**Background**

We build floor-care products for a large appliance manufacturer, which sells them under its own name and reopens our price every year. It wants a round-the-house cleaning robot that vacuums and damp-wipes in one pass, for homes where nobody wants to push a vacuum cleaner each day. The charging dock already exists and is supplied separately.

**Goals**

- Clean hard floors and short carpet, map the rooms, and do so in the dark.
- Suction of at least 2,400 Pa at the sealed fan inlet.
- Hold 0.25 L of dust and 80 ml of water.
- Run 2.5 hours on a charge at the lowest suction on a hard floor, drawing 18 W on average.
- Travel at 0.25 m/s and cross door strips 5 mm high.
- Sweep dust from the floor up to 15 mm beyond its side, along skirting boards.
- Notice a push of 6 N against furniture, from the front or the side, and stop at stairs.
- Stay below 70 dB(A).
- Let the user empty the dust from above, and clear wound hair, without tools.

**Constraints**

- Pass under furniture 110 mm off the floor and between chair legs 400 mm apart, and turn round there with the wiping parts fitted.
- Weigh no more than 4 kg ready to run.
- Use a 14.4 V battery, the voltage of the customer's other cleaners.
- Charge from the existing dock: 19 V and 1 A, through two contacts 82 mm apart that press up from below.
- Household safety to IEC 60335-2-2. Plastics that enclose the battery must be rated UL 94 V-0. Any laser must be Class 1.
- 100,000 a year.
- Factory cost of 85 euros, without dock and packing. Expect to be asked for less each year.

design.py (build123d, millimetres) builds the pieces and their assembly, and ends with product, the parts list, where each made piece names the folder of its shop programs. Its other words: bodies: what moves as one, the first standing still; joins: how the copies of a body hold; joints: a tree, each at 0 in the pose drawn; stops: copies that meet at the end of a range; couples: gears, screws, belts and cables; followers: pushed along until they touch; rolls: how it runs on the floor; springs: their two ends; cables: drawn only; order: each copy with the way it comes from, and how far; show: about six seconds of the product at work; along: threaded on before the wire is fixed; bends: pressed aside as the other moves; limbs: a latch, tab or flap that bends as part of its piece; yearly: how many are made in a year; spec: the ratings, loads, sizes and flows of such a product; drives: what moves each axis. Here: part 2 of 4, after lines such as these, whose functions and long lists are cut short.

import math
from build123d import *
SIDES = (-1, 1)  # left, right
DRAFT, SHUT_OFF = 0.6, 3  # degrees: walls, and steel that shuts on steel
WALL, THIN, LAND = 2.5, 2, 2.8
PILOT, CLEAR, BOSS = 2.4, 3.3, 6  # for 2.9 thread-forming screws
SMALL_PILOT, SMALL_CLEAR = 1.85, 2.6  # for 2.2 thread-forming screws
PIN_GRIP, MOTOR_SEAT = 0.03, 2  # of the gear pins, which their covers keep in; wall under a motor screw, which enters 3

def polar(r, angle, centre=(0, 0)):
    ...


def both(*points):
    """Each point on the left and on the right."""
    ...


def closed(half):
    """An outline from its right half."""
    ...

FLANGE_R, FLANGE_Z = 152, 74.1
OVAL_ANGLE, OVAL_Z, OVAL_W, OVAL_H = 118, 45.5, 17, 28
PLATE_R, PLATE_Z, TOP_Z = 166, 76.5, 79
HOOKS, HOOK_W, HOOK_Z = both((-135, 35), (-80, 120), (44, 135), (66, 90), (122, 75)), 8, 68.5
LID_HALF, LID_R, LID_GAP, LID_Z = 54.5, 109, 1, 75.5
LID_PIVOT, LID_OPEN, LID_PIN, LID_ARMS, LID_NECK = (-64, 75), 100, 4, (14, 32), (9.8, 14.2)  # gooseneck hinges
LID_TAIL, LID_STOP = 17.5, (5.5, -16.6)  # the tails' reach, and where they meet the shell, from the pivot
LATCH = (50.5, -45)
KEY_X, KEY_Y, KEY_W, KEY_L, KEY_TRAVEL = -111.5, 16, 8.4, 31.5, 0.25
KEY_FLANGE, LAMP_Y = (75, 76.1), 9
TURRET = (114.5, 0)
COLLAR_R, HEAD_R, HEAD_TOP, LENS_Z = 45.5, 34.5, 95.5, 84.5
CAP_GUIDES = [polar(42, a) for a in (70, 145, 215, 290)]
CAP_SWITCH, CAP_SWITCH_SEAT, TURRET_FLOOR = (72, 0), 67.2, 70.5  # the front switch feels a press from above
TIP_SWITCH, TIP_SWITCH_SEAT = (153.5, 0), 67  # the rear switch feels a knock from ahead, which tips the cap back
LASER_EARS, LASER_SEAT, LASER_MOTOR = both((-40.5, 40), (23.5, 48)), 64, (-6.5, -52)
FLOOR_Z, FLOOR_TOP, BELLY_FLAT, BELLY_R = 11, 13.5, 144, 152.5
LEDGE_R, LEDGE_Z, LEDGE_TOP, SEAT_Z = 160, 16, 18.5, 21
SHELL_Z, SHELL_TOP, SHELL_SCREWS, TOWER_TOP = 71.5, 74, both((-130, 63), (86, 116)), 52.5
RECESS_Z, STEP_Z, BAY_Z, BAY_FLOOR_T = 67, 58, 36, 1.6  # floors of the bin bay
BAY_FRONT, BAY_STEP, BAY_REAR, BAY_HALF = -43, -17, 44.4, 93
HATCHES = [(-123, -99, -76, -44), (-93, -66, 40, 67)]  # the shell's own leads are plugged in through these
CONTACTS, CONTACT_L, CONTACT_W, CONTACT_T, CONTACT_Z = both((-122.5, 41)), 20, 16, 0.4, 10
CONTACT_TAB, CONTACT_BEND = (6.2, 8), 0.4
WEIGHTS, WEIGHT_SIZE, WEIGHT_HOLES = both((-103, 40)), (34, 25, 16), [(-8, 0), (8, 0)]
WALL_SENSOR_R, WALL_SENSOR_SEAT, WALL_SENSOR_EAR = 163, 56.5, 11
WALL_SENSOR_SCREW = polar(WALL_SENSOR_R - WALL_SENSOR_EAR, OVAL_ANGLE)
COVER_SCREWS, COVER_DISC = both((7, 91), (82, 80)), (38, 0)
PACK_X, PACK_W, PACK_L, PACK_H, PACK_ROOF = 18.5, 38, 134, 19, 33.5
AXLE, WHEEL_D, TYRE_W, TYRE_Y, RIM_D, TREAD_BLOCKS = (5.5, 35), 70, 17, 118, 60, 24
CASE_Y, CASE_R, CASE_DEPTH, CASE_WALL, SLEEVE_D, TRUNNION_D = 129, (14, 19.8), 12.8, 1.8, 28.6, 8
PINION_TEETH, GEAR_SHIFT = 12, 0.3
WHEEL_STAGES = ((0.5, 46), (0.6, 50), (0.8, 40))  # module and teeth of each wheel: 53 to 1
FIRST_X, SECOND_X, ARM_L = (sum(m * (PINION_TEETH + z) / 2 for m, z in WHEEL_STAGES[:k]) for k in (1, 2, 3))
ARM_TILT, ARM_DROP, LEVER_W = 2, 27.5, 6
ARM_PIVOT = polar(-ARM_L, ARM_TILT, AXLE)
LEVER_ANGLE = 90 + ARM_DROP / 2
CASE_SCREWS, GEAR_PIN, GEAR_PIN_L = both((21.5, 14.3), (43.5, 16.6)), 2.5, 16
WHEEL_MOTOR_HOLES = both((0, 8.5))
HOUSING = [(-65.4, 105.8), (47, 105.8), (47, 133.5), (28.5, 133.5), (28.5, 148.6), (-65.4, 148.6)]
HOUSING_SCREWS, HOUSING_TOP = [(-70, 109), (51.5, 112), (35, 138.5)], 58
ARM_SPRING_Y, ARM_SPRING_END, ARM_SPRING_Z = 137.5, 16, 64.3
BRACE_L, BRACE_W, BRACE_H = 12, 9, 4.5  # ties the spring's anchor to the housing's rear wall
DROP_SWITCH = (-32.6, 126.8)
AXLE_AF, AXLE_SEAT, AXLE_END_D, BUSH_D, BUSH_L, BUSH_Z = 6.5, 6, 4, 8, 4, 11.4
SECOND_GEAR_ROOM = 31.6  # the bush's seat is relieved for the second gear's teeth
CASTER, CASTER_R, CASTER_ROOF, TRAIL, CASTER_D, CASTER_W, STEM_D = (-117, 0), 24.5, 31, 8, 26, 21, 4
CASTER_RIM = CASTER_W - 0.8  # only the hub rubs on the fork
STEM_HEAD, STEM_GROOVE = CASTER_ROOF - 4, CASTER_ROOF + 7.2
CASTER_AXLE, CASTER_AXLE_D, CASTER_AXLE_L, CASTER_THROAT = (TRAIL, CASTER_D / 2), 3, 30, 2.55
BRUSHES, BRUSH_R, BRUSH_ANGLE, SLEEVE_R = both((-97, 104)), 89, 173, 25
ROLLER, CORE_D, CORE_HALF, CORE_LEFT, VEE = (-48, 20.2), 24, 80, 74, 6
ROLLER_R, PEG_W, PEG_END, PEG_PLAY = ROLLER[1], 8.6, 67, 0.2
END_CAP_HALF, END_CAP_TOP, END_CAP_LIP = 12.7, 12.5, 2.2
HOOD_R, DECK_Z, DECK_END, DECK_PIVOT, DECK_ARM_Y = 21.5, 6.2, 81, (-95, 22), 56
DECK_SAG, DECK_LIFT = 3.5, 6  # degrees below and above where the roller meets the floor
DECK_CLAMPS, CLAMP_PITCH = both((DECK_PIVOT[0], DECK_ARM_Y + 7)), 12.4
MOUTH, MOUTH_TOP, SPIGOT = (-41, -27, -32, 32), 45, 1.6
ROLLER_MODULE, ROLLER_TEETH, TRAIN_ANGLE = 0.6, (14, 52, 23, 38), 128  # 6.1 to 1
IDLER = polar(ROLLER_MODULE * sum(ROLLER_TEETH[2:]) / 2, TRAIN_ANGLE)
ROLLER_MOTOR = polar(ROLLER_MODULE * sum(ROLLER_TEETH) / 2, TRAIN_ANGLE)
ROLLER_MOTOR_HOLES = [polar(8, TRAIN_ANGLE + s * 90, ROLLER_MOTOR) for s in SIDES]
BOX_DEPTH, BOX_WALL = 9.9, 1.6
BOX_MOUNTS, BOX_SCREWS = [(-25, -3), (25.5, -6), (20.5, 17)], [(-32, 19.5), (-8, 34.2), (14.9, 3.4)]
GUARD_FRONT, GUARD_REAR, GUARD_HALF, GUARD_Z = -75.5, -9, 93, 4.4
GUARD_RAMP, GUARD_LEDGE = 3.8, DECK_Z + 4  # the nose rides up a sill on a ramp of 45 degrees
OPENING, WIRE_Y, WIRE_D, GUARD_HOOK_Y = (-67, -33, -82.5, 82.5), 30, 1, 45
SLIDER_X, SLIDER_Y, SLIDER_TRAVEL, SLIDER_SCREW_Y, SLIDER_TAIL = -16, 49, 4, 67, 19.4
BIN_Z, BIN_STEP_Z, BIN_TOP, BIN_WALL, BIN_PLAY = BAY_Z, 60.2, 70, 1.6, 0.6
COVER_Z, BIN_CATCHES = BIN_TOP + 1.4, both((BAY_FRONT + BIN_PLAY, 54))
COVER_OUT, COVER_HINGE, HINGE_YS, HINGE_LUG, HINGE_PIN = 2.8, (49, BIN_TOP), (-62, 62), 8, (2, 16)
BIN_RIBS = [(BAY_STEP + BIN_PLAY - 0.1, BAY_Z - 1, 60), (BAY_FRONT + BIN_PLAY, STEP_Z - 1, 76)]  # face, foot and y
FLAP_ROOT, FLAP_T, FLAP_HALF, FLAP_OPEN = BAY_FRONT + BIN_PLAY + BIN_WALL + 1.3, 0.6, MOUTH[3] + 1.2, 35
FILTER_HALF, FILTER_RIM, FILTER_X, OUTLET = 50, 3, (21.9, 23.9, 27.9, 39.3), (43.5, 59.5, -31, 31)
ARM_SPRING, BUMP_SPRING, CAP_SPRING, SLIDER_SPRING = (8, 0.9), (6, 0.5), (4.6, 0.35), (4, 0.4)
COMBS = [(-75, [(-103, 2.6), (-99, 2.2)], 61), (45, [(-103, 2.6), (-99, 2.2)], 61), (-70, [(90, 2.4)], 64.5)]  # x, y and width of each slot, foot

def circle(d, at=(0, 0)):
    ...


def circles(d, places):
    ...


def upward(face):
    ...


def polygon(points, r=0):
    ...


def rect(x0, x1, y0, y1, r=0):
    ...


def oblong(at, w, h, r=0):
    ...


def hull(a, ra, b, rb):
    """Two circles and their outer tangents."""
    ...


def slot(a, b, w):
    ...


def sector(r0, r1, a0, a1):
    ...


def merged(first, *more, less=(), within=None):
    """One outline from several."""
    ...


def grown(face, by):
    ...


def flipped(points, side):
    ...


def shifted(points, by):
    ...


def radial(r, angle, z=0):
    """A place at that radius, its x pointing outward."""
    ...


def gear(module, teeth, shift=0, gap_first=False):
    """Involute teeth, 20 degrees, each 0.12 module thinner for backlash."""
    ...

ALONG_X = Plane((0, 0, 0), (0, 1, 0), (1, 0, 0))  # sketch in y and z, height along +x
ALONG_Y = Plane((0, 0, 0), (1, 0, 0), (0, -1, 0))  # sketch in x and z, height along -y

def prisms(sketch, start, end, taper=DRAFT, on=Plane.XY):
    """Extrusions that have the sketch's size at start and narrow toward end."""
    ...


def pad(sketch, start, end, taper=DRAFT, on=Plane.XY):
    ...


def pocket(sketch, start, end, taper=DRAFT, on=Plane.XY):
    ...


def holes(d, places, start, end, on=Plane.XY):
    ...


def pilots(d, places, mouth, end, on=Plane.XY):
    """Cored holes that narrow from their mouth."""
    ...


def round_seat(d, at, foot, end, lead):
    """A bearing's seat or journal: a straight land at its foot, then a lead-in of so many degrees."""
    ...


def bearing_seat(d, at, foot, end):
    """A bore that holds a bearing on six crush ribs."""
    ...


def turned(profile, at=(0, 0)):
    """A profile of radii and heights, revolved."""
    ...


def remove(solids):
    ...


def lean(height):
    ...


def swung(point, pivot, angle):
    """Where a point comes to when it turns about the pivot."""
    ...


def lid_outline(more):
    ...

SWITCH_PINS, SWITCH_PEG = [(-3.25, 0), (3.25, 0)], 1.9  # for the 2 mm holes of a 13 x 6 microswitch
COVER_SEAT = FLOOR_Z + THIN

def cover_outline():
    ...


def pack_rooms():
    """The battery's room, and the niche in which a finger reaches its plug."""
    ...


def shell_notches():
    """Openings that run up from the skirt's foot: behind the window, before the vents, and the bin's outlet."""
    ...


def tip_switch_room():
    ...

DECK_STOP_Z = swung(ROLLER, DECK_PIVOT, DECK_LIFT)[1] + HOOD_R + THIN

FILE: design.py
def make_inner_shell():
    """The frame under the top plate, with the bin's bay and the scanner's seat."""
    recess = rect(-LID_HALF - 2, LID_HALF + 2, -99.5, 99.5, 4)
    bay = rect(BAY_FRONT, BAY_REAR, -BAY_HALF, BAY_HALF, 6)
    turret = merged(circle(2 * COLLAR_R + 10, TURRET), within=circle(2 * FLANGE_R - 8))
    keys, ears, (px, pz) = both((KEY_X, KEY_Y)), shifted(LASER_EARS, TURRET), LID_PIVOT
    saddles, step = both((px, LID_ARMS[1] + 2.6)), px + LID_STOP[0] + lean(SHELL_TOP - pz - LID_STOP[1])
    lanes = lambda x0, x1: [rect(x0, x1, s * (LID_ARMS[0] - 0.5), s * (LID_ARMS[1] + 0.4)) for s in SIDES]
    wells = ((lanes(px - LID_TAIL - 0.8, step), pz - LID_TAIL - 0.6), (lanes(px, px + LID_NECK[1] + 0.7), pz - LID_NECK[1] + 0.4))
    ear_guides = [oblong((-WALL_SENSOR_EAR, s * 3.4), 3, 4).moved(radial(WALL_SENSOR_R, OVAL_ANGLE)) for s in SIDES]
    ribs = [oblong((x, 0), 1.5, 2 * math.sqrt((LEDGE_R - 2) ** 2 - x * x))
            for x in (-126, -96)] + [rect(-96, -57, y - 0.75, y + 0.75) for y in (-20, 20, 70)]
    rests = [sector(141, 142.5, s * a - 8, s * a + 8) for a in (47, 83, 106, 147) for s in SIDES] + [sector(141, 142.5, 172, 188)]
    rests += [oblong(at, 1.5, 40) for at in both((-62, 62), (60, 48), (-95, 40))]
    with BuildPart() as shell:
        # A drum, open below
        pad(circle(2 * LEDGE_R), LEDGE_TOP, SHELL_TOP)
        pocket(circle(2 * (LEDGE_R - WALL)), LEDGE_TOP, SHELL_Z)
        # What hangs from its roof
        pad(grown(recess, THIN), SHELL_Z, RECESS_Z - THIN)
        add(prisms(grown(bay, THIN), RECESS_Z, BAY_Z - BAY_FLOOR_T)[0].cut(*prisms(rect(-60, BAY_STEP - THIN, -110, 110), BAY_Z - 3, STEP_Z - THIN)))
        for plans, floor in wells:
            pad([grown(plan, THIN) for plan in plans], SHELL_Z, floor - THIN)
        pad(oblong(CAP_SWITCH, 9.4, 16.4), SHELL_Z, CAP_SWITCH_SEAT - 1.6, 0)
        pad(rect(TIP_SWITCH[0] - 3.7, TIP_SWITCH[0] + 4.2, -8.2, 8.2), SHELL_Z, TIP_SWITCH_SEAT - 1.6, 0)
        pad(grown(rect(*MOUTH, 3), 1.7), STEP_Z - THIN, STEP_Z - THIN - SPIGOT, 8)  # the bellows' spigot
        for x, slots, foot in COMBS:  # they hold the shell's own leads up while it is lowered
            pad(rect(x - 0.9, x + 0.9, slots[0][0] - 2.7, slots[-1][0] + 2.5), SHELL_Z, foot)
            pocket([oblong((x, y), 3, width) for y, width in slots], foot, foot + 3.4)
        pad(oblong((ROLLER[0], 65), 8, THIN), RECESS_Z - THIN, DECK_STOP_Z)  # the deck's upper stop
        pad(grown(turret, THIN), SHELL_Z, TURRET_FLOOR - THIN, 0)
        pad(circles(BOSS, SHELL_SCREWS), SHELL_Z, TOWER_TOP)
        pad(circles(BOSS, ears), SHELL_Z, LASER_SEAT)
        pad(merged(circle(BOSS, WALL_SENSOR_SCREW), *ear_guides), SHELL_Z, WALL_SENSOR_SEAT)
        pocket(oblong((-WALL_SENSOR_EAR, 0), 8, 7.2).moved(radial(WALL_SENSOR_R, OVAL_ANGLE)), WALL_SENSOR_SEAT, WALL_SENSOR_SEAT + THIN, 0)
        pad(circles(7.4, keys), SHELL_Z, SHELL_Z - 5)  # the keys' guides
        pad([oblong((x, y - math.copysign(0.7, y)), HOOK_W + 4, 6.2) for x, y in HOOKS], SHELL_Z, HOOK_Z + 0.05, 0)  # catches of the plate's hooks
        pad(ribs, SHELL_Z, SHELL_Z - 3, 0)
        # The plate's rests and the lid's saddles
        pad(rests + [oblong(at, LID_PIN + 7, 4.4) for at in saddles], SHELL_TOP, PLATE_Z, 0)
        for s in SIDES:
            holes(LID_PIN + 0.3, [LID_PIVOT], s * (LID_ARMS[1] - 1), s * (LID_ARMS[1] + 5.5), ALONG_Y)
        pocket([oblong(at, LID_PIN + 0.3, 6) for at in saddles], LID_PIVOT[1], PLATE_Z, 0)
        # Rooms for the bin, the lid's hinges and the turret
        pocket(recess, SHELL_TOP, RECESS_Z)
        pocket(lid_outline(LID_GAP - 0.2), SHELL_TOP, SHELL_TOP - 1, 0)  # the lid dips into this when it is pressed
        remove(prisms(bay, RECESS_Z, BAY_Z)[0].cut(*prisms(rect(-60, BAY_STEP, -110, 110), BAY_Z - 1, STEP_Z)))
        for x, z, y in BIN_RIBS:  # ramps that press the bin onto the outlet gasket at the end of its way down
            for s in SIDES:
                pad(polygon([(x - 1.5, z), (x, z), (x - 0.06, z + 5.5), (x - 0.9, z + 9.5), (x - 1.5, z + 9.5)]), s * (y - 1), s * (y + 1), 0, ALONG_Y)
        for plans, floor in wells:
            pocket(plans, SHELL_TOP, floor)
        pocket(turret, SHELL_TOP, TURRET_FLOOR)
        pocket(oblong(CAP_SWITCH, 6, 13), CAP_SWITCH_SEAT, TURRET_FLOOR, -DRAFT)
        remove(tip_switch_room())
        # Openings
        remove(shell_notches())
        pocket(merged(*(grown(room, THIN + 1.5) for room in pack_rooms())), BAY_Z - BAY_FLOOR_T, BAY_Z)  # the battery's roof fills this gap in the bay's floor
        pocket(rect(*MOUTH, 3), STEP_Z - THIN - SPIGOT, STEP_Z, 0)
        pocket([rect(*hatch, 3) for hatch in HATCHES], SHELL_Z, SHELL_TOP, 0)
        pocket([oblong((x, y - math.copysign(1.1, y)), HOOK_W + 0.4, 2.4) for x, y in HOOKS], SHELL_TOP, HOOK_Z, -DRAFT)
        holes(2 * HEAD_R + 2, [TURRET], TURRET_FLOOR - 3, SHELL_TOP)
        holes(3.5, shifted(CAP_GUIDES, TURRET), TURRET_FLOOR - 3, TURRET_FLOOR)
        for place, seat in ((CAP_SWITCH, CAP_SWITCH_SEAT), (TIP_SWITCH, TIP_SWITCH_SEAT)):
            pocket(oblong(place, 2.4, 12), seat - 1.6, seat, 0)
        holes(8.2, [LATCH], RECESS_Z, RECESS_Z - THIN)
        holes(4.1, keys, SHELL_Z - 5, SHELL_TOP)
        holes(5, both((KEY_X, LAMP_Y)), SHELL_Z, SHELL_TOP)  # the lamps light the keys
        for places, mouth in ((SHELL_SCREWS, TOWER_TOP), (ears, LASER_SEAT), ([WALL_SENSOR_SCREW], WALL_SENSOR_SEAT + THIN)):
            pilots(PILOT, places, mouth, min(mouth + 16, SHELL_TOP - 1.5))
    return shell.part


def make_battery_cover():
    with BuildPart() as cover:
        pad(cover_outline(), COVER_SEAT, FLOOR_Z, 0)
        pad(circles(8.6, COVER_SCREWS), COVER_SEAT, COVER_SEAT + 3, 0)
        holes(6.2, COVER_SCREWS, FLOOR_Z, COVER_SEAT + 1.2)
        holes(3.6, COVER_SCREWS, FLOOR_Z, COVER_SEAT + 3)
        pocket([merged(circle(45, COVER_DISC), less=[circle(42.5, COVER_DISC)]), slot((COVER_DISC[0], -10), (COVER_DISC[0], 10), 18)],
               FLOOR_Z, FLOOR_Z + 0.6, 0)
    return cover.part


def make_pack_pad():
    with BuildPart() as foam:
        pad(oblong((0, 0), PACK_W - 6, PACK_L - 30), 0, 2, 0)
    return foam.part


def make_charging_plate(folded=True):
    """Face down on z = 0; two tabs rise through the chassis and are folded over its floor."""
    r, t, half, grip = CONTACT_BEND, CONTACT_T, CONTACT_L / 2, FLOOR_TOP - CONTACT_Z
    legs = merged(rect(-half, half, 0, 20, r + t), less=[rect(t - half, half - t, t, 20, r)], within=rect(-half, half, 0, CONTACT_TAB[1]))
    fold = CONTACT_TAB[1] - grip + r - math.pi / 2 * (r + t / 2)
    clasp = merged(rect(-half, half, 0, grip + t, r + t),
                   less=[rect(t - half, half - t, t, grip, r), oblong((0, grip), 2 * (half - t - r - fold), 2)])
    with BuildPart() as plate:
        pad(oblong((0, 0), CONTACT_W, CONTACT_L - 2 * (r + t) - 1, 0.8), 0, t, 0)
        pad(clasp if folded else legs, -CONTACT_TAB[0] / 2, CONTACT_TAB[0] / 2, 0, ALONG_X)
    return plate.part


def make_counterweight():
    """Two of these bring the centre of mass 10 ahead of the axle, so that the caster stays down."""
    length, width, height = WEIGHT_SIZE
    with BuildPart() as weight:
        pad(oblong((0, 0), length, width, 3), 0, height, 0)
        holes(3.4, WEIGHT_HOLES, 0, height)
    return weight.part


# ---- Wheel module: x runs from the motor to the axle, z outward from the motor's face; its inside is ----

GEAR_AXES, PIN_FOOT, THRUST_D = [(FIRST_X, 0), (SECOND_X, 0)], -1.6, 4.6


def case_outline(more):
    return hull((0, 0), CASE_R[0] + more, (ARM_L, 0), CASE_R[1] + more)


def lever_face(angle, way, z):
    """x of the spring lever's front (-1) or rear (1) face at height z."""
    a = math.radians(angle)
    return ARM_PIVOT[0] + (z - ARM_PIVOT[1]) / math.tan(a) + way * LEVER_W / 2 / math.sin(a)


def eye_reliefs(side):
    """They leave a web at the spring lever's end, thin enough for the spring's hook; the shoulder under it presses the drop switch."""
    (x, z), shoulder, top = ARM_PIVOT, ARM_SPRING_Z - 1.5, ARM_SPRING_Z + 7
    plan = polygon([swung((u - x, side * (z - v)), (0, 0), side * ARM_TILT) for u, v in
                    ((x - 14, shoulder), (x + 2, shoulder), (x + 2, top), (x - 14, top))])
    web = ARM_SPRING_Y - CASE_Y
    return prisms(plan, 0, web - 1.3, SHUT_OFF) + prisms(plan, CASE_DEPTH, web + 1.3)


def make_gear_case(side):
    foot, top, front = ARM_PIVOT[1], ARM_SPRING_Z + 4, lever_face(LEVER_ANGLE, -1, HOUSING_TOP)
    on_arm = lambda point: swung((point[0] - ARM_PIVOT[0], point[1] - foot), (0, 0), -ARM_TILT)
    lever = [(lever_face(LEVER_ANGLE, -1, foot), foot), (front, HOUSING_TOP), (front, top),
             (lever_face(LEVER_ANGLE, 1, top), top), (lever_face(LEVER_ANGLE, 1, foot), foot)]
    eye = on_arm(((front + lever_face(LEVER_ANGLE, 1, ARM_SPRING_Z)) / 2, ARM_SPRING_Z))
    with BuildPart() as case:
        pad(merged(case_outline(0), polygon([on_arm(p) for p in lever])), 0, CASE_DEPTH)
        pocket(merged(case_outline(-CASE_WALL), less=circles(4.4, CASE_SCREWS)), CASE_DEPTH, CASE_WALL)
        pocket(slot(polar(17, LEVER_ANGLE - ARM_TILT), polar(26, LEVER_ANGLE - ARM_TILT), 2.4), CASE_DEPTH, CASE_WALL)  # cores the spring lever
        remove(eye_reliefs(-1))
        pocket(oblong((ARM_L - 21, -17.8), 0.8, 1), 0, CASE_DEPTH, -DRAFT)  # seam across the underside
        holes(2.4, [eye], 0, CASE_DEPTH)
        pad(circle(SLEEVE_D), 0, CASE_WALL, 5)
        pad(circle(SLEEVE_D), 0, -24.5, 0.5)  # the motor's sleeve is the inner pivot
        pad(circle(20, (ARM_L, 0)), 0, -4.6)
        pad(circles(5.5, GEAR_AXES), 0, PIN_FOOT - 1.2, 0)  # blind seats of the gear pins
        pocket(circle(25), -24.5, 0, 0.5)
        pad(circles(BOSS, WHEEL_MOTOR_HOLES), CASE_WALL, MOTOR_SEAT, 0)
        pad(circle(THRUST_D, GEAR_AXES[0]), CASE_WALL, 2.25, 0)  # the first gear runs on this, clear of its gate
        holes(6.6, [(0, 0)], 0, CASE_WALL)
        holes(CLEAR, WHEEL_MOTOR_HOLES, 0, MOTOR_SEAT)
        holes(GEAR_PIN - PIN_GRIP, GEAR_AXES, PIN_FOOT, 2.25)
        bearing_seat(16, (ARM_L, 0), BEARING_Z, CASE_WALL)  # for a 688 bearing
        pilots(13.5, [(ARM_L, 0)], -4.6, BEARING_Z)
        pilots(SMALL_PILOT, CASE_SCREWS, CASE_DEPTH, CASE_WALL)
        if side > 0:
            mirror(about=Plane.XZ, mode=Mode.REPLACE)
    return case.part


def make_gear_cover():
    top = CASE_DEPTH + CASE_WALL
    with BuildPart() as cover:
        pad(case_outline(-0.15), CASE_DEPTH, top, 0)
        pad([sector(10.7, 12.05, 120, 240), sector(16.7, 17.85, -40, 40).moved(Pos(ARM_L, 0))], CASE_DEPTH, CASE_DEPTH - 1.2, 0)  # registers
        pad(circle(11), top, top + 2.2, 0)
        pad(circle(TRUNNION_D), top + 2.2, top + 5.2, 0)
        holes(5, [(0, 0)], CASE_DEPTH, top + 3.4)
        pad(circles(5.5, GEAR_AXES), top, top + 1.3, 0)  # keep the pins in
        pad(circle(THRUST_D, GEAR_AXES[1]), CASE_DEPTH, 12.35, 0)  # the second gear runs on this, clear of its gate
        holes(GEAR_PIN + 0.1, GEAR_AXES, 12.35, top)
        seat = merged(circle(BUSH_D + 2.6, (ARM_L, 0)), less=[circle(SECOND_GEAR_ROOM, GEAR_AXES[1])])
        pad(seat, CASE_DEPTH, BUSH_Z, 0)  # blind seat of the axle's bush, shut against grit
        pad(circle(BUSH_D + 2.6, (ARM_L, 0)), top, BUSH_Z + BUSH_L + 1, 0)
        holes(BUSH_D - 0.04, [(ARM_L, 0)], BUSH_Z, BUSH_Z + BUSH_L)
        holes(SMALL_CLEAR, CASE_SCREWS, CASE_DEPTH, top)
    return cover.part


def relieve(outer, inner, start, end):
    """Cores a gear between its hub and its rim."""
    pocket(merged(circle(outer), less=[circle(inner)]), start, end, 0)


def flatted(d):
    """A motor's D shaft."""
    return merged(circle(d), within=rect(-d, d / 2 - 0.4, -d, d))


def make_wheel_pinion():
    with BuildPart() as pinion:
        pad(gear(WHEEL_STAGES[0][0], PINION_TEETH, GEAR_SHIFT), 2.1, 6.6, 0)
        pocket(flatted(1.95), 2.1, 6.6, 0)
    return pinion.part


def make_first_gear():
    with BuildPart() as wheel:
        pad(gear(*WHEEL_STAGES[0], -GEAR_SHIFT, True), 2.4, 5.4, 0)
        pad(gear(WHEEL_STAGES[1][0], PINION_TEETH, GEAR_SHIFT), 5.4, CASE_DEPTH - 0.15, 0)
        relieve(17, 8, 2.4, 3.4)
        holes(GEAR_PIN + 0.1, [(0, 0)], 0, CASE_DEPTH)
    return wheel.part


def make_second_gear():
    with BuildPart() as wheel:
        pad(gear(*WHEEL_STAGES[1], -GEAR_SHIFT, True), 8.2, 12.2, 0)
        pad(gear(WHEEL_STAGES[2][0], PINION_TEETH, GEAR_SHIFT), 8.2, CASE_WALL + 0.15, 0)
        relieve(24, 8, 12.2, 10.2)
        holes(GEAR_PIN + 0.1, [(0, 0)], 0, CASE_DEPTH)
    return wheel.part


def hexagon(across):
    return polygon([polar(across / math.sqrt(3), a) for a in range(0, 360, 60)])


HUB_Z, BEARING_Z, GEAR_END = -12.5, -3.2, BUSH_Z - 0.7  # where the axle's hexagon, bearing seat and journal begin
AXLE_GROOVE = HUB_Z - 5.1


def axle_profile(more=0):
    """Radii and heights without the clip's groove; more: what is left for grinding."""
    r, seat, tail, tip = AXLE_END_D / 2, AXLE_SEAT / 2, AXLE_GROOVE - 1.6, BUSH_Z + BUSH_L - 0.3
    corners, journal, race = AXLE_AF / math.sqrt(3), r - 0.01 + more, 4.004 + more
    return [(0, tail), (r - 0.4, tail), (r, tail + 0.4), (r, HUB_Z), (corners, HUB_Z), (corners, BEARING_Z), (race - 0.2, BEARING_Z), (race, BEARING_Z + 0.4),
            (race, CASE_WALL), (seat, CASE_WALL), (seat, GEAR_END - 0.6), (journal, GEAR_END), (journal, tip - 0.4), (journal - 0.4, tip), (0, tip)]

def make_wheel_axle():
    """A DIN 6799 3.2 clip, the wheel's hexagon, the seat of a 688 bearing, the gear's knurled seat, and a journal for a 4 x 8 x 4 bush."""
    with BuildPart() as axle:
        add(turned(axle_profile()))
        pocket(circle(10).cut(hexagon(AXLE_AF)).faces(), HUB_Z, BEARING_Z, 0)
        pocket(merged(circle(6), less=[circle(3.2)]), AXLE_GROOVE, AXLE_GROOVE + 0.65, 0)
    return axle.part


def make_output_gear():
    with BuildPart() as wheel:
        pad(gear(*WHEEL_STAGES[2], -GEAR_SHIFT, True), 2.4, 7.6, 0)
        relieve(25, 10.2, 7.6, 4.8)
        pad(circle(10.4), 2.4, CASE_WALL, 10)
        pad(circle(10.2), 7.6, GEAR_END)
        holes(AXLE_SEAT - 0.08, [(0, 0)], CASE_WALL, BUSH_Z)
    return wheel.part


TYRE_Z = TYRE_Y - CASE_Y  # middle of the tyre
RIM_KEYS = range(0, 360, 60)


def rim_keys():
    """Ribs that key the tyre moulded over them."""
    return [oblong((RIM_D / 2, 0), 2.4, 3).rotate(Axis.Z, a) for a in RIM_KEYS]


def make_wheel_hub():
    inner, outer = TYRE_Z - TYRE_W / 2, TYRE_Z + TYRE_W / 2
    with BuildPart() as hub:
        pad(circle(RIM_D + 3), inner, inner + 1.5, 0)
        pad(circle(RIM_D), inner + 1.5, outer)
        pad(rim_keys(), inner + 1.5, outer)
        pocket(circle(RIM_D - 5), outer, HUB_Z - 2.2)
        pocket(circle(RIM_D - 5), inner, HUB_Z - 4.4, 0)
        pad([rect(5, RIM_D / 2 - 1.5, -0.8, 0.8).rotate(Axis.Z, a + 30) for a in RIM_KEYS], HUB_Z - 2.2, -6)
        pad(merged(circle(25), less=[circle(21.6)]), HUB_Z - 2.2, -2.5)  # labyrinth against hair
        pad(circle(11.6), HUB_Z - 2.2, -5)
        pad(circle(10.4), -5, -3.35, 0)
        pocket(hexagon(AXLE_AF + 0.22), BEARING_Z, HUB_Z)
        pilots(AXLE_END_D + 0.25, [(0, 0)], HUB_Z, inner)
    return hub.part


def make_tyre():
    inner, outer, r = TYRE_Z - TYRE_W / 2, TYRE_Z + TYRE_W / 2, WHEEL_D / 2
    with BuildPart() as tyre:
        add(turned([(RIM_D / 2 + 1.5, inner), (r - 1, inner), (r - 0.1, inner + 1), (r, TYRE_Z), (r - 0.1, outer - 1), (r - 1, outer),
                    (RIM_D / 2 - lean(TYRE_W - 1.5), outer), (RIM_D / 2, inner + 1.5), (RIM_D / 2 + 1.5, inner + 1.5)]))
        pocket(rim_keys(), inner + 1.5, outer)
        groove = lambda k: polygon([(r - 1.6, -1), (r + 1, -1.9), (r + 1, 1.9), (r - 1.6, 1)]).rotate(Axis.Z, k * 360 / TREAD_BLOCKS + 2)
        pocket([groove(k) for k in range(TREAD_BLOCKS)], inner, TYRE_Z, 1)  # two staggered rows of blocks
        pocket([groove(k + 0.5) for k in range(TREAD_BLOCKS)], outer, TYRE_Z, 1)
    return tyre.part


def housing_notches(side):
    return [*prisms(circle(SLEEVE_D + 0.3, ARM_PIVOT), -side * 104, -side * 110, 0, ALONG_Y),
            *prisms(circle(TRUNNION_D + 0.3, ARM_PIVOT), -side * 145, -side * 150, 0, ALONG_Y)]


def anchor_window(side):
    """The opening under the lip that keeps the spring's hook on its post."""
    return prisms(oblong((ARM_SPRING_END + 7, side * ARM_SPRING_Y), 5.9, 5.6), HOUSING_TOP - THIN, ARM_SPRING_Z + 1, SHUT_OFF)


def make_wheel_housing(side):
    base, outline = ARM_PIVOT[1], polygon(HOUSING, 3)
    fender = rect(-24.5, 36, TYRE_Y - 10, TYRE_Y + 10, 1)
    with BuildPart() as housing:
        pad(outline, base, HOUSING_TOP)
        pocket(grown(outline, -THIN), base, HOUSING_TOP - THIN)
        pad([merged(circle(7, at), oblong((at[0] + dx, at[1] + dy), w, h))
             for at, (dx, dy, w, h) in zip(HOUSING_SCREWS, [(2.9, 0.5, 5.8, 5), (-2.9, 0, 5.8, 7), (0, -3.1, 7, 6.2)])], base, base + THIN, 0)
        pad(grown(fender, 1.6), HOUSING_TOP, SHELL_Z - 0.4)
        pocket(fender, HOUSING_TOP - THIN, SHELL_Z)
        front, rear = lever_face(LEVER_ANGLE, -1, HOUSING_TOP), lever_face(LEVER_ANGLE - ARM_DROP, 1, HOUSING_TOP)
        pocket(rect(front, rear, CASE_Y - 0.3, CASE_Y + CASE_DEPTH + 0.3), HOUSING_TOP - THIN, HOUSING_TOP, 0)  # its ends stop the arm
        pad(oblong((ARM_SPRING_END + 3.25, ARM_SPRING_Y), 6.5, 4.4), HOUSING_TOP, ARM_SPRING_Z + 4)  # the spring's anchor
        pad(oblong((ARM_SPRING_END + BRACE_L / 2, ARM_SPRING_Y), BRACE_L, BRACE_W, 1.5), HOUSING_TOP, HOUSING_TOP + BRACE_H)
        remove(anchor_window(1))
        pad(circles(SWITCH_PEG, [(DROP_SWITCH[0], DROP_SWITCH[1] + u) for u, _ in SWITCH_PINS]), HOUSING_TOP, HOUSING_TOP + 3, 0)
        holes(CLEAR, HOUSING_SCREWS, base, base + THIN)
        remove(housing_notches(1))
        if side < 0:
            mirror(about=Plane.XZ, mode=Mode.REPLACE)
    return housing.part


# ---- Caster, about its swivel ----

def caster_well():
    return rect(TRAIL - CASTER_D / 2 - 1, 30, -CASTER_W / 2 - 0.4, CASTER_W / 2 + 0.4)


def caster_notches():
    """The room round the jaws that hold the axle's ends."""
    return prisms(oblong((TRAIL, 0), 7.6, CASTER_AXLE_L + 1), 5, CASTER_AXLE[1] + 6.5)


def make_caster_fork():
    """The roller pulls out downward with its axle, to be cleaned."""
    r, top, well, (x, z) = CASTER_R - 1.8, CASTER_ROOF - 0.5, caster_well(), CASTER_AXLE
    bowl = lambda t: turned([(0, 7 + t), (13 - t / 3, 7 + t), (18 - t / 2, 9.5 + t * 0.8),
                             (r - 0.9 - t, 14 + t / 2), (r - t, 18), (r - t + 0.1, 24), (0, 24)])
    throat = CASTER_THROAT / 2
    keyhole = merged(circle(CASTER_AXLE_D + 0.04), rect(-0.5, 0.5, 0, 6), polygon([(-2.2, -8), (2.2, -8), (throat, -1.6), (throat, 0), (-throat, 0), (-throat, -1.6)]))
    jaws = merged(polygon([(-2.6, -4.4), (2.6, -4.4), (2.85, 7), (-2.85, 7)]), less=[keyhole]).moved(Pos(x, z))
    with BuildPart() as fork:
        add(bowl(0).cut(bowl(1.8)))
        remove(prisms(rect(-r - 1, 0, -3.5, 3.5), 6, 15, 5)[0].cut(bowl(0.3)))  # a shallow band along the nose
        add(prisms(grown(well, 2.4), 0, top - 1.5)[0].intersect(bowl(0.9).fuse(*prisms(circle(2 * r - 1.8), 23.9, top))))
        pocket(well, 6, top - 3.5)
        remove(caster_notches())
        for s in SIDES:
            add(prisms(jaws, -20, 20, 0, ALONG_Y)[0].intersect(prisms(rect(0, 2 * x, s * (CASTER_W / 2 + 0.3), s * (CASTER_W / 2 + 2.5)), z + 7.2, z - 5)[0]))
        pad(circle(9), top - 1.5, CASTER_ROOF, 0)
        holes(STEM_D - 0.05, [(0, 0)], 0, CASTER_ROOF)
    return fork.part


def make_caster_roller():
    r, half, rim = CASTER_D / 2, CASTER_W / 2, CASTER_RIM / 2
    with BuildPart() as roller:
        with BuildSketch(Plane.XZ):
            with BuildLine():
                ThreePointArc((r - 3, -rim), (r, 0), (r - 3, rim))
                Polyline((r - 3, rim), (6, rim), (6, half), (1.68, half), (1.57, 0), (1.68, -half), (6, -half), (6, -rim), (r - 3, -rim))
            make_face()
        revolve(axis=Axis.Z)
        for s in SIDES:
            remove(turned([(3.6, s * half), (3.8, s * 1.2), (r - 4.6, s * 1.2), (r - 4.4, s * half)]))
    return roller.part


def make_caster_stem():
    """Head down; the groove takes a DIN 6799 3.2 clip."""
    head, groove, r = STEM_HEAD, STEM_GROOVE, STEM_D / 2
    with BuildPart() as stem:
        add(turned([(0, head - 1.2), (3.3, head - 1.2), (3.3, head), (r, head), (r, groove), (1.6, groove), (1.6, groove + 0.65),
                    (r, groove + 0.65), (r, groove + 2), (r - 0.4, groove + 2.4), (0, groove + 2.4)]))
    return stem.part


# ---- Side brush, about its axis ----

ARMS, HUB_TOP, HUB_FOOT, HUB_R = (0, 120, 240), 8, 4.4, 8.5
BRUSH_SHAFT_Z, BRUSH_GROOVE, BRUSH_SHOULDER = 4.9, (5.6, 7.2), 12.2  # the shaft's end, its groove for the hub's tongues, its shoulder
TUFT_UNDER = [(11, 5), (SLEEVE_R + 5, 1.8), (46, 0.1), (55, 0), (BRUSH_R, 0)]
TUFT_OVER = [(BRUSH_R, 1), (55, 1), (46, 1.6), (SLEEVE_R + 5, 4), (11, 7.4)]


def tuft_channels():
    side = prisms(polygon([TUFT_UNDER[0], TUFT_UNDER[1], (SLEEVE_R + 5, HUB_TOP + 1), (11, HUB_TOP + 1)]), -3, 3, 0, ALONG_Y)[0]
    channel = side.intersect(prisms(rect(10, SLEEVE_R + 6, -2.12, 2.12), 1, HUB_TOP + 2, -DRAFT)[0]).solid()
    return [channel.rotate(Axis.Z, a) for a in ARMS]


def hub_keys():
    """Three tongues between the arms, which key the rubber to the hub."""
    return prisms([oblong((HUB_R + 1, 0), 4, 5, 0.8).rotate(Axis.Z, a + 60) for a in ARMS], HUB_TOP, HUB_TOP - 1.6, 0)


def hub_disc():
    return turned([(0, HUB_FOOT), (HUB_R - 0.1, HUB_FOOT), (HUB_R, HUB_TOP), (0, HUB_TOP)])


def make_brush_hub():
    """The hard core of the side brush; it stays as high as the brush guard."""
    with BuildPart() as hub:
        add([hub_disc(), *hub_keys()])
        pad(circle(8.2), HUB_TOP, BRUSH_SHOULDER)
        remove(turned([(4.4, HUB_TOP), (4.6, HUB_TOP - 1.6), (6.6, HUB_TOP - 1.6), (6.8, HUB_TOP)]))
        z = BRUSH_GROOVE[0]
        pocket(oblong((0, 0), 5.15, 5.15), BRUSH_SHOULDER, z + 0.6)
        pocket(oblong((0, 0), 5.2, 5.2), HUB_FOOT, z + 0.7)
        pocket([merged(rect(s * 2.4, s * 4.9, -3, 3), less=[rect(s * 2.3, s * 3.45, -1.9, 1.9)]) for s in SIDES],
               HUB_FOOT, BRUSH_SHOULDER - 1.2)  # frees two tongues
        for s in SIDES:  # their noses snap into the shaft's groove
            pad(polygon([(s * 2.9, z - 0.25), (s * 2.2, z + 0.45), (s * 2.2, z + 0.7), (s * 2.9, z + 1.9)]), -1.5, 1.5, 0, ALONG_Y)
    return hub.part


def make_brush_arms():
    """Soft rubber, moulded round the hub, so that the arms fold up over a rug's edge."""
    top = HUB_TOP
    with BuildPart() as arms:
        add(turned([(0, HUB_FOOT), (11, HUB_FOOT), (14, 5.6), (14.2, top), (0, top)]))
        arm = prisms(polygon([(8, -8), (17, -3.8), (SLEEVE_R, -3.5), (SLEEVE_R, 3.5), (17, 3.8), (8, 8)]), top, 0, 2)[0].intersect(
            prisms(polygon([(8, 4.8), (11, 3.7), (SLEEVE_R, 1.3), (SLEEVE_R, top), (8, top)]), -10, 10, 0, ALONG_Y)[0]).solid()
        add([arm.rotate(Axis.Z, a) for a in ARMS])
        pad(hull((9, 0), 5, (15.5, 0), 3).rotate(Axis.Z, 180), top, top - 4.2, 10)  # finger tab
        pad([rect(13, 15.6, -0.5, 0.5).rotate(Axis.Z, a) for a in (-60, 60)], top, top - 1.6, 2)  # nibs on the rim
        remove([hub_disc(), *hub_keys(), *prisms(circle(2 * HUB_R - 0.2), HUB_FOOT, 0, 0), *tuft_channels()])
    return arms.part


def make_bristle_tuft():
    with BuildPart() as tuft:
        pad(polygon(closed([(11, 2.1), (SLEEVE_R + 5, 2.1), (56, 3), (72, 5.5), (BRUSH_R - 1, 10), (BRUSH_R, 4)])), 0, 8, 0)
        add(prisms(polygon(TUFT_UNDER + TUFT_OVER), -12, 12, 0, ALONG_Y), mode=Mode.INTERSECT)
        pocket([polygon([(73, y * 0.45), (BRUSH_R + 1, y - 0.35), (BRUSH_R + 1, y + 0.35)]) for y in (-7, -4.2, -1.4, 1.4, 4.2, 7)], 0, 2, 0)
    return tuft.part


# ---- Brush deck ----

SLIDER_Z, SLIDER_TOP, SLIDER_POST = DECK_Z, DECK_Z + 6, 4.6
LUG_Z = LEDGE_Z + (GUARD_REAR + 4 - DECK_PIVOT[0]) * math.tan(math.radians(DECK_SAG))  # underside of the lugs on which the deck hangs


def hood_section(more):
    """The hood across the roller: a half round on two legs."""
    (x, z), r = ROLLER, HOOD_R + more
    foot = r + lean(z - DECK_Z) * 1.5
    return upward(Face(Wire([Edge.make_three_point_arc((x + r, z), (x, z + r), (x - r, z)),
                             *Wire.make_polygon([(x - r, z), (x - foot, DECK_Z), (x + foot, DECK_Z), (x + r, z)], close=False).edges()])))


def deck_overhangs():
    """The room under the arms, their pins and the rear lugs."""
    px, pz = DECK_PIVOT
    arms = [rect(px - 8, ROLLER[0] - HOOD_R - 0.5, s * (DECK_ARM_Y - 5), s * (DECK_ARM_Y + 11)) for s in SIDES]
    lugs = [rect(GUARD_REAR - 3, GUARD_REAR + 7, s * (DECK_END - 6), s * (DECK_END + 2)) for s in SIDES]
    return prisms(arms, DECK_Z, pz, SHUT_OFF) + prisms(lugs, DECK_Z, LUG_Z, SHUT_OFF)


def under_ramp(foot, z):
    """The room under a slope of 45 degrees that rises forward from that place."""
    return prisms(polygon([(foot, z), (foot - 7, z + 7), (foot - 7.5, z)]), -GUARD_HALF - 2, GUARD_HALF + 2, 0, ALONG_Y)[0].intersect(
        prisms(rect(-90, 0, -GUARD_HALF - 1.5, GUARD_HALF + 1.5), z, z + 8, SHUT_OFF)[0]).solid()


def deck_reliefs():
    """The room for the guard's nose, and the slot in the end wall through which the roller slides off its drive."""
    gate = rect(ROLLER[0] - END_CAP_HALF - 0.4, ROLLER[0] + END_CAP_HALF + 0.4, DECK_END - 2, DECK_END + 10)
    return [under_ramp(ROLLER[0] - HOOD_R - THIN - 0.3, DECK_Z), *prisms(gate, DECK_Z, ROLLER[1] + END_CAP_TOP - END_CAP_LIP)]


def make_deck():
    (x, z), pz = ROLLER, DECK_PIVOT[1]
    flange = [(x - 27.6, DECK_Z), (GUARD_REAR - 1.3, DECK_Z), (GUARD_REAR - 1.15, LUG_Z), (GUARD_REAR + 4, LUG_Z),
              (GUARD_REAR + 3.9, LUG_Z + 3), (x + 28, z + 4), (x + 23, z + 20), (x, z + 22), (x - 22, z + 6), (x - 27.4, z)]
    with BuildPart() as deck:
        pad(hood_section(THIN), -DECK_END - 8, DECK_END, 0, ALONG_Y)
        add(prisms(rect(-90, 0, -DECK_END - 5, DECK_END + 7.2), DECK_Z, 50), mode=Mode.INTERSECT)
        pad(grown(rect(*MOUTH, 3), THIN), z, MOUTH_TOP)
        cheek = prisms(polygon(flange), DECK_END - 4, DECK_END, 0,
                       ALONG_Y)[0].intersect(prisms(rect(-90, 0, -DECK_END - 5, 4 - DECK_END), DECK_Z, 50)[0])
        add(cheek)  # carries the gear case
        for u, v in shifted(BOX_MOUNTS, ROLLER):
            pad(rect(u - 2.3, u + 2.3, 3 - DECK_END, 5.6 - DECK_END), DECK_Z, v + 2)
        rail = polygon([(x + HOOD_R, DECK_Z), *flange[1:5], (x + HOOD_R, z + 4)])
        add(prisms(rail, -DECK_END - 1, 4 - DECK_END, 0, ALONG_Y)[0].intersect(prisms(rect(-40, 0, DECK_END - 3.3, DECK_END), DECK_Z, 50)[0]))
        pad([rect(SLIDER_X - 4, GUARD_REAR - 2.2, s * (DECK_END - 8), s * (DECK_END - 3)) for s in SIDES], DECK_Z, DECK_Z + 1.6, 0)  # ledges for the latches
        pad([oblong((x - HOOD_R - THIN, s * GUARD_HOOK_Y), 3, 10.6) for s in SIDES], DECK_Z, GUARD_LEDGE, 0)  # ledges for the guard's hooks
        for s in SIDES:
            arm = prisms(hull(DECK_PIVOT, 4.5, (x - HOOD_R, pz), 4.5), -s * (DECK_ARM_Y - 2), -s * (DECK_ARM_Y + 2), 0, ALONG_Y)[0]
            plan = rect(-110, -60, s * (DECK_ARM_Y - 1.6), s * (DECK_ARM_Y + 1.6))
            add(arm.intersect(prisms(plan, pz, pz + 6)[0].fuse(*prisms(plan, pz, pz - 6))))
            pad(circle(5, DECK_PIVOT), -s * DECK_ARM_Y, -s * (DECK_ARM_Y + 8), 0, ALONG_Y)
            pad(circle(8, DECK_PIVOT), -s * DECK_ARM_Y, -s * (DECK_ARM_Y + 3.2), 0, ALONG_Y)
        remove(prisms(hood_section(0), -DECK_END - 5, DECK_END, 0,
                      ALONG_Y)[0].intersect(prisms(rect(-90, 0, -DECK_END - 5, DECK_END + 5), DECK_Z, 50)[0]))
        pocket(rect(*MOUTH, 3), z, MOUTH_TOP)
        pad([oblong((x + s * (END_CAP_HALF + 0.9), DECK_END + 2.8), 2.8, 6) for s in SIDES], z + 17.8, DECK_Z + 2)  # guides of the end cap
        pad(oblong((x, DECK_END + 2.7), 2.2, 6), z + HOOD_R + 0.5, z + END_CAP_TOP + 0.15)  # and its stop
        remove(deck_reliefs())
        pilots(SMALL_PILOT, shifted(BOX_MOUNTS, ROLLER), DECK_END, DECK_END - 5.6, ALONG_Y)
    return deck.part


def make_pivot_clamp():
    ends = [(s * CLAMP_PITCH / 2, 0) for s in SIDES]
    with BuildPart() as clamp:
        pad(slot(*ends, 6.2), 0, THIN, 0)
        holes(CLEAR, ends, 0, THIN)
    return clamp.part


IDLER_PIN_FOOT = BOX_DEPTH + BOX_WALL - GEAR_PIN_L - 0.2


def box_outline(more):
    """The roller's gear case about the roller's axis."""
    return merged(hull((0, 0), 13.9 + more, IDLER, 18.3 + more), hull(IDLER, 18.3 + more, ROLLER_MOTOR, 12.6 + more))


def make_roller_gear_case():
    """z runs outward from the motor's face."""
    bosses = circles(4.4, BOX_SCREWS)
    with BuildPart() as case:
        end_wall = hood_section(THIN).moved(Pos(-ROLLER[0], -ROLLER[1]))
        pad(merged(end_wall, box_outline(0), circle(27, ROLLER_MOTOR), *bosses, *circles(6, BOX_MOUNTS)), 0, BOX_WALL, 1)
        pad(merged(box_outline(-0.1), *circles(4.2, BOX_SCREWS)), BOX_WALL, BOX_DEPTH)
        pocket(merged(box_outline(-1.4), less=circles(4, BOX_SCREWS)), BOX_DEPTH, BOX_WALL)
        pad(circle(24.6), 0, -4.8)
        pad(circles(5.4, ROLLER_MOTOR_HOLES), BOX_WALL, MOTOR_SEAT, 0)
        bearing_seat(21, (0, 0), -3.4, BOX_WALL)  # for a 6801 bearing
        pilots(18.6, [(0, 0)], -4.8, -3.4)
        holes(10.1, [ROLLER_MOTOR], 0, MOTOR_SEAT)
        holes(2.8, ROLLER_MOTOR_HOLES, 0, MOTOR_SEAT)
        pad(circle(5.4, IDLER), 0, IDLER_PIN_FOOT - 1.2)
        holes(GEAR_PIN - PIN_GRIP, [IDLER], IDLER_PIN_FOOT, BOX_WALL)
        holes(SMALL_CLEAR, BOX_MOUNTS, 0, BOX_WALL)
        pilots(SMALL_PILOT, BOX_SCREWS, BOX_DEPTH, BOX_WALL)
    return case.part


def make_roller_gear_cover():
    with BuildPart() as cover:
        pad(merged(box_outline(-0.1), *circles(4.8, BOX_SCREWS)), BOX_DEPTH, BOX_DEPTH + BOX_WALL, 0)
        pad(circle(5.5, IDLER), BOX_DEPTH + BOX_WALL, BOX_DEPTH + BOX_WALL + 1.1, 0)  # keeps the pin in
        pad(circle(THRUST_D, IDLER), BOX_DEPTH, 9.45, 0)  # the idler runs on this, clear of its gate
        holes(GEAR_PIN + 0.1, [IDLER], 9.45, BOX_DEPTH + BOX_WALL)
        pad(circle(BOSS, ROLLER_MOTOR), BOX_DEPTH + BOX_WALL, 13.6, 0)  # over the motor's shaft
        holes(3.4, [ROLLER_MOTOR], BOX_DEPTH, 12.5)
        holes(SMALL_CLEAR, BOX_SCREWS, BOX_DEPTH, BOX_DEPTH + BOX_WALL)
    return cover.part


def make_roller_pinion():
    with BuildPart() as pinion:
        pad(gear(ROLLER_MODULE, ROLLER_TEETH[0], GEAR_SHIFT), 4.5, 9.5, 0)
        pocket(flatted(2.25), 4.5, 9.5, 0)
    return pinion.part


def make_idler_gear():
    with BuildPart() as wheel:
        pad(gear(ROLLER_MODULE, ROLLER_TEETH[1], -GEAR_SHIFT, True), 6, 9.3, 0)
        pad(gear(ROLLER_MODULE, ROLLER_TEETH[2]), 6, BOX_WALL + 0.15, 0)
        relieve(25, 8, 9.3, 8)
        relieve(9, 5.4, BOX_WALL + 0.15, 5)
        holes(GEAR_PIN + 0.1, [(0, 0)], 0, BOX_DEPTH)
    return wheel.part


def make_roller_gear():
    with BuildPart() as wheel:
        pad(gear(ROLLER_MODULE, ROLLER_TEETH[3], 0, True), 2.1, 5.6, 0)
        pad(circle(14.6), 2.1, BOX_WALL, 10)
        add(round_seat(12.04, (0, 0), BOX_WALL, -3.4, -DRAFT))  # for a 6801 bearing
        pad(oblong((0, 0), PEG_W + 0.1, PEG_W + 0.1, 0.9), -3.4, PEG_END - DECK_END)  # square drive
        chamfer(wheel.faces().sort_by(Axis.Z)[0].edges(), 0.5)
        pocket(circle(7.4), 5.6, -1.4)
        pocket(circle(4.6), -1.4, PEG_END - DECK_END + 2)
    return wheel.part


# The roller about its own axis; z runs from its middle toward the right

ROW_HALF, GROOVE_R = CORE_HALF - 7, CORE_D / 2 - 1.8


def row_prism(width, half, taper=0):
    """A V-shaped row, standing along +x."""
    line = [(VEE, -half), (-VEE, 0), (VEE, half)]
    return prisms(polygon([*((y - width / 2, z) for y, z in line), *((y + width / 2, z) for y, z in line[::-1])]), 5, ROLLER_R + 1, taper, ALONG_X)[0]


def sleeve(r0, r1, half):
    return turned([(r0, -half), (r1, -half), (r1, half), (r0, half)])


def wire_gaps():
    return [sleeve(ROLLER[1] - GUARD_Z - 1, ROLLER_R + 1, 1.5).moved(Pos(0, 0, s * WIRE_Y)) for s in SIDES]


def make_roller_core():
    r, h = CORE_D / 2, CORE_HALF
    with BuildPart() as core:
        add(turned([(r, -CORE_LEFT), (r, h), (8.8, h), (8.8, h - 6), (8, 1),
                    (0, 1), (0, -1), (8, -1), (8.8, 1.5 - CORE_LEFT), (9.3, 1.5 - CORE_LEFT), (9.35, -CORE_LEFT)]))
        bearing_seat(19, (0, 0), h - 6, h)  # for a 698 bearing
        grooves = [row_prism(w, ROW_HALF).intersect(sleeve(GROOVE_R, r + 1, h)).solid() for w in (1.6, 2.6)]
        remove([grooves[k % 2].rotate(Axis.Z, 90 * k) for k in range(4)])
    return core.part


def make_roller_blade():
    with BuildPart() as blade:
        add(row_prism(1.6, ROW_HALF))
        add(sleeve(GROOVE_R, ROLLER_R - 0.5, CORE_HALF), mode=Mode.INTERSECT)
        remove(wire_gaps())
    return blade.part


def make_bristle_strip():
    places = [(VEE * (2 * abs(z) / ROW_HALF - 1), z) for z in (4 * k for k in range(-17, 18)) if abs(abs(z) - WIRE_Y) > 1]
    with BuildPart() as strip:
        add(row_prism(2.6, ROW_HALF))
        add(sleeve(GROOVE_R, CORE_D / 2 + 0.5, CORE_HALF), mode=Mode.INTERSECT)
        for y, z in places:
            add(Solid.make_cylinder(1.05, math.sqrt(ROLLER_R ** 2 - (abs(y) + 1.05) ** 2) - math.sqrt((CORE_D / 2 - 0.5) ** 2 - y * y),
                                    Plane((math.sqrt((CORE_D / 2 - 0.5) ** 2 - y * y), y, z), z_dir=(1, 0, 0))))
    return strip.part


def make_roller_plug():
    seat = 1.5 - CORE_LEFT
    with BuildPart() as plug:
        pad(circle(18.4), seat, -CORE_LEFT, 0)
        pad(merged(circle(17.45), less=[circle(14.6)]), seat, seat + 3)
        pad(oblong((0, 0), PEG_W + 4, PEG_W + 4, 2.2), seat, 2.2 - PEG_END)
        socket = PEG_W + PEG_PLAY + 0.05
        pocket(oblong((0, 0), socket, socket, 0.6), -CORE_LEFT, 0.55 - PEG_END)
        pocket(oblong((0, 0), socket + 0.8, socket + 0.8, 1), -CORE_LEFT, 0.5 - CORE_LEFT, 45)  # lead-in
    return plug.part


def make_end_cap():
    """Slides up between the deck's guides, its top behind the end wall; the guard holds it in."""
    low, top, half, h = DECK_Z - ROLLER[1], END_CAP_TOP, END_CAP_HALF, CORE_HALF
    outline = polygon([(-half, low), (half, low), (half, top - 5), (8, top), (-8, top), (-half, top - 5)])
    with BuildPart() as cap:
        pad(outline, h + 1, h + 5.4)
        pad(circle(11), h + 1, h, 5)
        add(round_seat(8.03, (0, 0), h, h - 6, -DRAFT))  # for a 698 bearing
        pocket(merged(grown(outline, -1.8), less=[circle(8)]), h + 5.4, h + 2.8, 0)
        pocket(circle(4), h + 5.4, h - 4.5)
    return cap.part


def guard_windows():
    """Openings under the two front hooks."""
    front = ROLLER[0] - HOOD_R - THIN
    return prisms([rect(front - 1.8, front, s * GUARD_HOOK_Y - 5.5, s * GUARD_HOOK_Y + 5.5) for s in SIDES], GUARD_LEDGE + 0.25, GUARD_Z - 1, -SHUT_OFF)


def make_guard():
    """Its front hooks toe in over the deck's ledges; its rear swings up and is bolted by the latches."""
    front, rear, foot = ROLLER[0] - HOOD_R - THIN, ROLLER[0] + HOOD_R + THIN, GUARD_FRONT + GUARD_RAMP
    wire_ends = [(x, s * WIRE_Y) for x in WIRE_X for s in SIDES]
    plan = polygon(closed([(GUARD_FRONT, GUARD_HALF - 7), (GUARD_FRONT + 6, GUARD_HALF), (GUARD_REAR, GUARD_HALF)]))
    nose = polygon([(GUARD_FRONT - 1, GUARD_Z), (foot - 0.4, GUARD_Z), (foot - 0.4, DECK_Z), (GUARD_FRONT + 1.5, DECK_Z + GUARD_RAMP - 1.9),
                    (GUARD_FRONT + 1.45, FLOOR_Z - 0.5), (GUARD_FRONT - 1, FLOOR_Z - 0.5)])
    with BuildPart() as guard:
        pad(plan, GUARD_Z, DECK_Z, 0)
        add(prisms(nose, -GUARD_HALF, GUARD_HALF, 0, ALONG_Y)[0].intersect(prisms(plan, GUARD_Z, FLOOR_Z, 0)[0]))
        pad(rect(GUARD_REAR - 1.5, GUARD_REAR, -DECK_END + 9, DECK_END - 9), DECK_Z, FLOOR_Z - 0.5)
        pad([rect(OPENING[1] + 1.6, rear - THIN, -DECK_END + 6, DECK_END - 6), rect(rear + 0.4, rear + 2, -22, 22)], DECK_Z, DECK_Z + 2, 2)  # straddle the hood's rear wall
        for s in SIDES:
            hook = [(-3.2, -3.5), (-1.8, -3.5), (-1.8, 0.25), (-0.45, 0.25), (-0.45, 1.2), (-1.6, 2.2), (-3.15, 2.2)]
            pad(polygon([(front + u, GUARD_LEDGE + z) for u, z in hook]), s * GUARD_HOOK_Y - 5, s * GUARD_HOOK_Y + 5, 0, ALONG_Y)
        pad([merged(rect(SLIDER_X - 6.7, SLIDER_X + 6.7, s * 24, s * 60), less=[rect(SLIDER_X - 5.2, SLIDER_X + 5.2, s * 25.5, s * 61)])
             for s in SIDES], DECK_Z, SLIDER_TOP)  # the latches' guides
        pad(circles(SLIDER_POST, both((SLIDER_X, SLIDER_SCREW_Y))), DECK_Z, SLIDER_TOP + 0.15)
        pocket([rect(*OPENING, 1.5), *(rect(SLIDER_X - 4.7, SLIDER_X + 4.7, s * 42, s * 61) for s in SIDES)], GUARD_Z, DECK_Z, 1)
        pocket([rect(OPENING[1] + 4.6, GUARD_REAR, s * 85, s * 86) for s in SIDES], GUARD_Z, GUARD_Z + 0.4, 0)
        pocket([rect(GUARD_FRONT - 1, foot, s * (DECK_END - 8), s * (GUARD_HALF + 1)) for s in SIDES], GUARD_Z + GUARD_RAMP + 0.2, FLOOR_Z, -DRAFT)  # clears the deck's cheek
        remove([under_ramp(foot, GUARD_Z), *guard_windows()])
        pad(circles(3.2, wire_ends[:2]), GUARD_Z, DECK_Z + 2)
        holes(WIRE_D + 0.1, wire_ends, GUARD_Z, DECK_Z + 2)
        pilots(SMALL_PILOT, both((SLIDER_X, SLIDER_SCREW_Y)), SLIDER_TOP + 0.15, GUARD_Z + 1)
    return guard.part


WIRE_X, WIRE_BEND, WIRE_LEG, WIRE_Z = (OPENING[0] + 0.2, OPENING[1] + 2.9), 1.2, 3, GUARD_Z - 0.9


def make_guard_wire():
    z = WIRE_Z
    with BuildPart() as wire:
        with BuildLine() as path:
            FilletPolyline((WIRE_X[0], 0, z + WIRE_BEND + WIRE_LEG), (WIRE_X[0], 0, z), (WIRE_X[1], 0, z),
                           (WIRE_X[1], 0, z + WIRE_BEND + WIRE_LEG), radius=WIRE_BEND)
        with BuildSketch(Plane.XY.offset(z + WIRE_BEND + WIRE_LEG)):
            with Locations((WIRE_X[0], 0)):
                Circle(WIRE_D / 2)
        sweep(path=path.line)
    return wire.part


LIP = [(0, 0), (4.8, 0), (4.8, -1), (2.6, -1), (0.4, -3), (-0.5, -2.4)]


def make_guard_lip():
    """A rubber profile along y, under the guard's rear bar."""
    with BuildPart() as lip:
        pad(polygon(LIP), OPENING[2], OPENING[3], 0, ALONG_Y)
    return lip.part


def spring_tunnel():
    """Most of the spring lies shut in between this and the guard."""
    half = SLIDER_SPRING[0] / 2 + 0.25
    return prisms(rect(-half, half, -SLIDER_TAIL - 1, -10), SLIDER_Z, SLIDER_Z + 2 * half)


def make_guard_latch():
    """The right latch about its knob; the left one is the same, turned round."""
    bolt, screw = DECK_END - 4.6 - SLIDER_Y, SLIDER_SCREW_Y - SLIDER_Y
    with BuildPart() as latch:
        pad(rect(-5, 5, -SLIDER_TAIL, bolt - 4, 0.5), SLIDER_Z, SLIDER_TOP)
        remove(spring_tunnel())
        pad(rect(-3.9, 3.9, bolt - 5, bolt), DECK_Z + 1.7, SLIDER_TOP, 0)
        pad(rect(-4.4, 4.4, -3, 3, 1), SLIDER_Z, GUARD_Z - 0.2, 0)
        pocket(rect(-3.2, 3.2, -8, screw - 4, 1), SLIDER_TOP, SLIDER_Z + 1.6, 0)
        pocket(slot((0, screw), (0, screw + SLIDER_TRAVEL - 0.2), SLIDER_POST + 0.2).moved(Pos(0, 0.1)), SLIDER_Z, SLIDER_TOP, -DRAFT)
    return latch.part


FOLD_DEPTH, FOLD_RISE, FOLD_Z, BELLOWS_OUT = 4, 2.5, MOUTH_TOP - 0.2, 2.7


def bellows_skin(out, more=0):
    """The solid inside one face of the bellows."""
    rows = [(0, MOUTH_TOP - 1.4 - more), *((FOLD_DEPTH * (k % 2), FOLD_Z + k * FOLD_RISE) for k in range(5)), (0, STEP_Z - THIN + more)]
    return Solid.make_loft([grown(rect(*MOUTH, 3), out + fold).outer_wire().moved(Pos(0, 0, z)) for fold, z in rows], ruled=True)


def make_bellows():
    """Two flat folds of 0.64 wall in TPE of 30 Shore A, which give way under 0.5 N a mm. Its collars are stretched over the deck's chimney and the bay's spigot, and bonded."""
    with BuildPart() as bellows:
        add(bellows_skin(BELLOWS_OUT))
        remove(bellows_skin(1.5, 1))
    return bellows.part


# ---- Bin of 0.37 litres, 0.3 before its filters, and air path ----

def bin_outline(more):
    return grown(rect(BAY_FRONT, BAY_REAR, -BAY_HALF, BAY_HALF, 6), more - BIN_PLAY)


def bin_outlet():
    z0, z1, y0, y1 = OUTLET
    return prisms(rect(y0, y1, z0, z1, 2), BAY_REAR + 5, BAY_REAR - 4, 0, ALONG_X)


BIN_LOCATORS, LOCATOR_OUT, HINGE_SLOT = both((0, BAY_HALF - BIN_PLAY)), 0.8, HINGE_LUG + 0.6


def hinge_holes(more, outward=10):
    return [prisms(circle(HINGE_PIN[0] + more, COVER_HINGE), s * 8.5 - y, -s * outward - y, 0, ALONG_Y)[0] for s, y in zip(SIDES, HINGE_YS)]

def make_bin():
    floor, (mesh, _, cassette, _), half = BIN_Z + BIN_WALL, FILTER_X, FILTER_HALF + 0.1
    inner = half - FILTER_RIM
    guide = [(mesh - 1.9, inner - 3), (mesh - 0.1, inner - 3), (mesh - 0.1, inner), (cassette, inner), (cassette, half), (BAY_REAR - 1.5, half),
             (BAY_REAR - 1.5, half + 1.8), (cassette - 1.8, half + 1.8), (cassette - 1.8, inner + 1.8), (mesh - 1.9, inner + 1.8)]
    (x, z), rear, shelf = COVER_HINGE, BAY_REAR - BIN_PLAY, BIN_STEP_Z + BIN_WALL
    clip = shifted([(-0.1, 0.3), (1.2, 0.3), (1.2, 4), (-2, 4), (-2, 2.7), (-0.1, 2.7)], (FLAP_ROOT, FLAP_HALF))
    with BuildPart() as tub:
        add(prisms(bin_outline(0), BIN_TOP, BIN_Z)[0].cut(*prisms(rect(-60, BAY_STEP + BIN_PLAY, -110, 110), BIN_Z - 1, BIN_STEP_Z)))
        remove(prisms(bin_outline(-BIN_WALL), BIN_TOP,
                      floor)[0].cut(*prisms(rect(-60, BAY_STEP + BIN_PLAY + BIN_WALL, -110, 110), BIN_Z, BIN_STEP_Z + BIN_WALL)))
        pad([polygon(flipped(guide, s)) for s in SIDES], floor, BIN_TOP)  # the pleated filter bears on their step
        pad([*(oblong(at, 2, 16) for at in BIN_CATCHES), *(oblong(at, 16, 2 * LOCATOR_OUT) for at in BIN_LOCATORS)], BIN_TOP - 1.5, BIN_TOP, 0)  # ledges for the cover
        lug = merged(circle(4.6, COVER_HINGE), polygon([(rear - 1, z), (rear - 1, z - 2.6), (x + 4.5, z - 2.6), (x + 4.6, z)]))  # its tail stops the cover
        for y in HINGE_YS:
            pad(lug, -y - HINGE_LUG / 2, -y + HINGE_LUG / 2, 0, ALONG_Y)
        remove(hinge_holes(0.15))
        pad([polygon(flipped(clip, s)) for s in SIDES], shelf, BIN_TOP - 2)  # slots for the inlet flap
        pocket(polygon([(rear - 1.4, BIN_Z), (rear + 0.2, BIN_Z), (rear + 0.2, BIN_Z + 4)]), -BAY_HALF, BAY_HALF, 0, ALONG_Y)  # rides over the outlet gasket
        pocket(rect(MOUTH[0] + 1, *MOUTH[1:], 3), BIN_STEP_Z, BIN_STEP_Z + BIN_WALL, 0)
        remove(bin_outlet())
    return tub.part
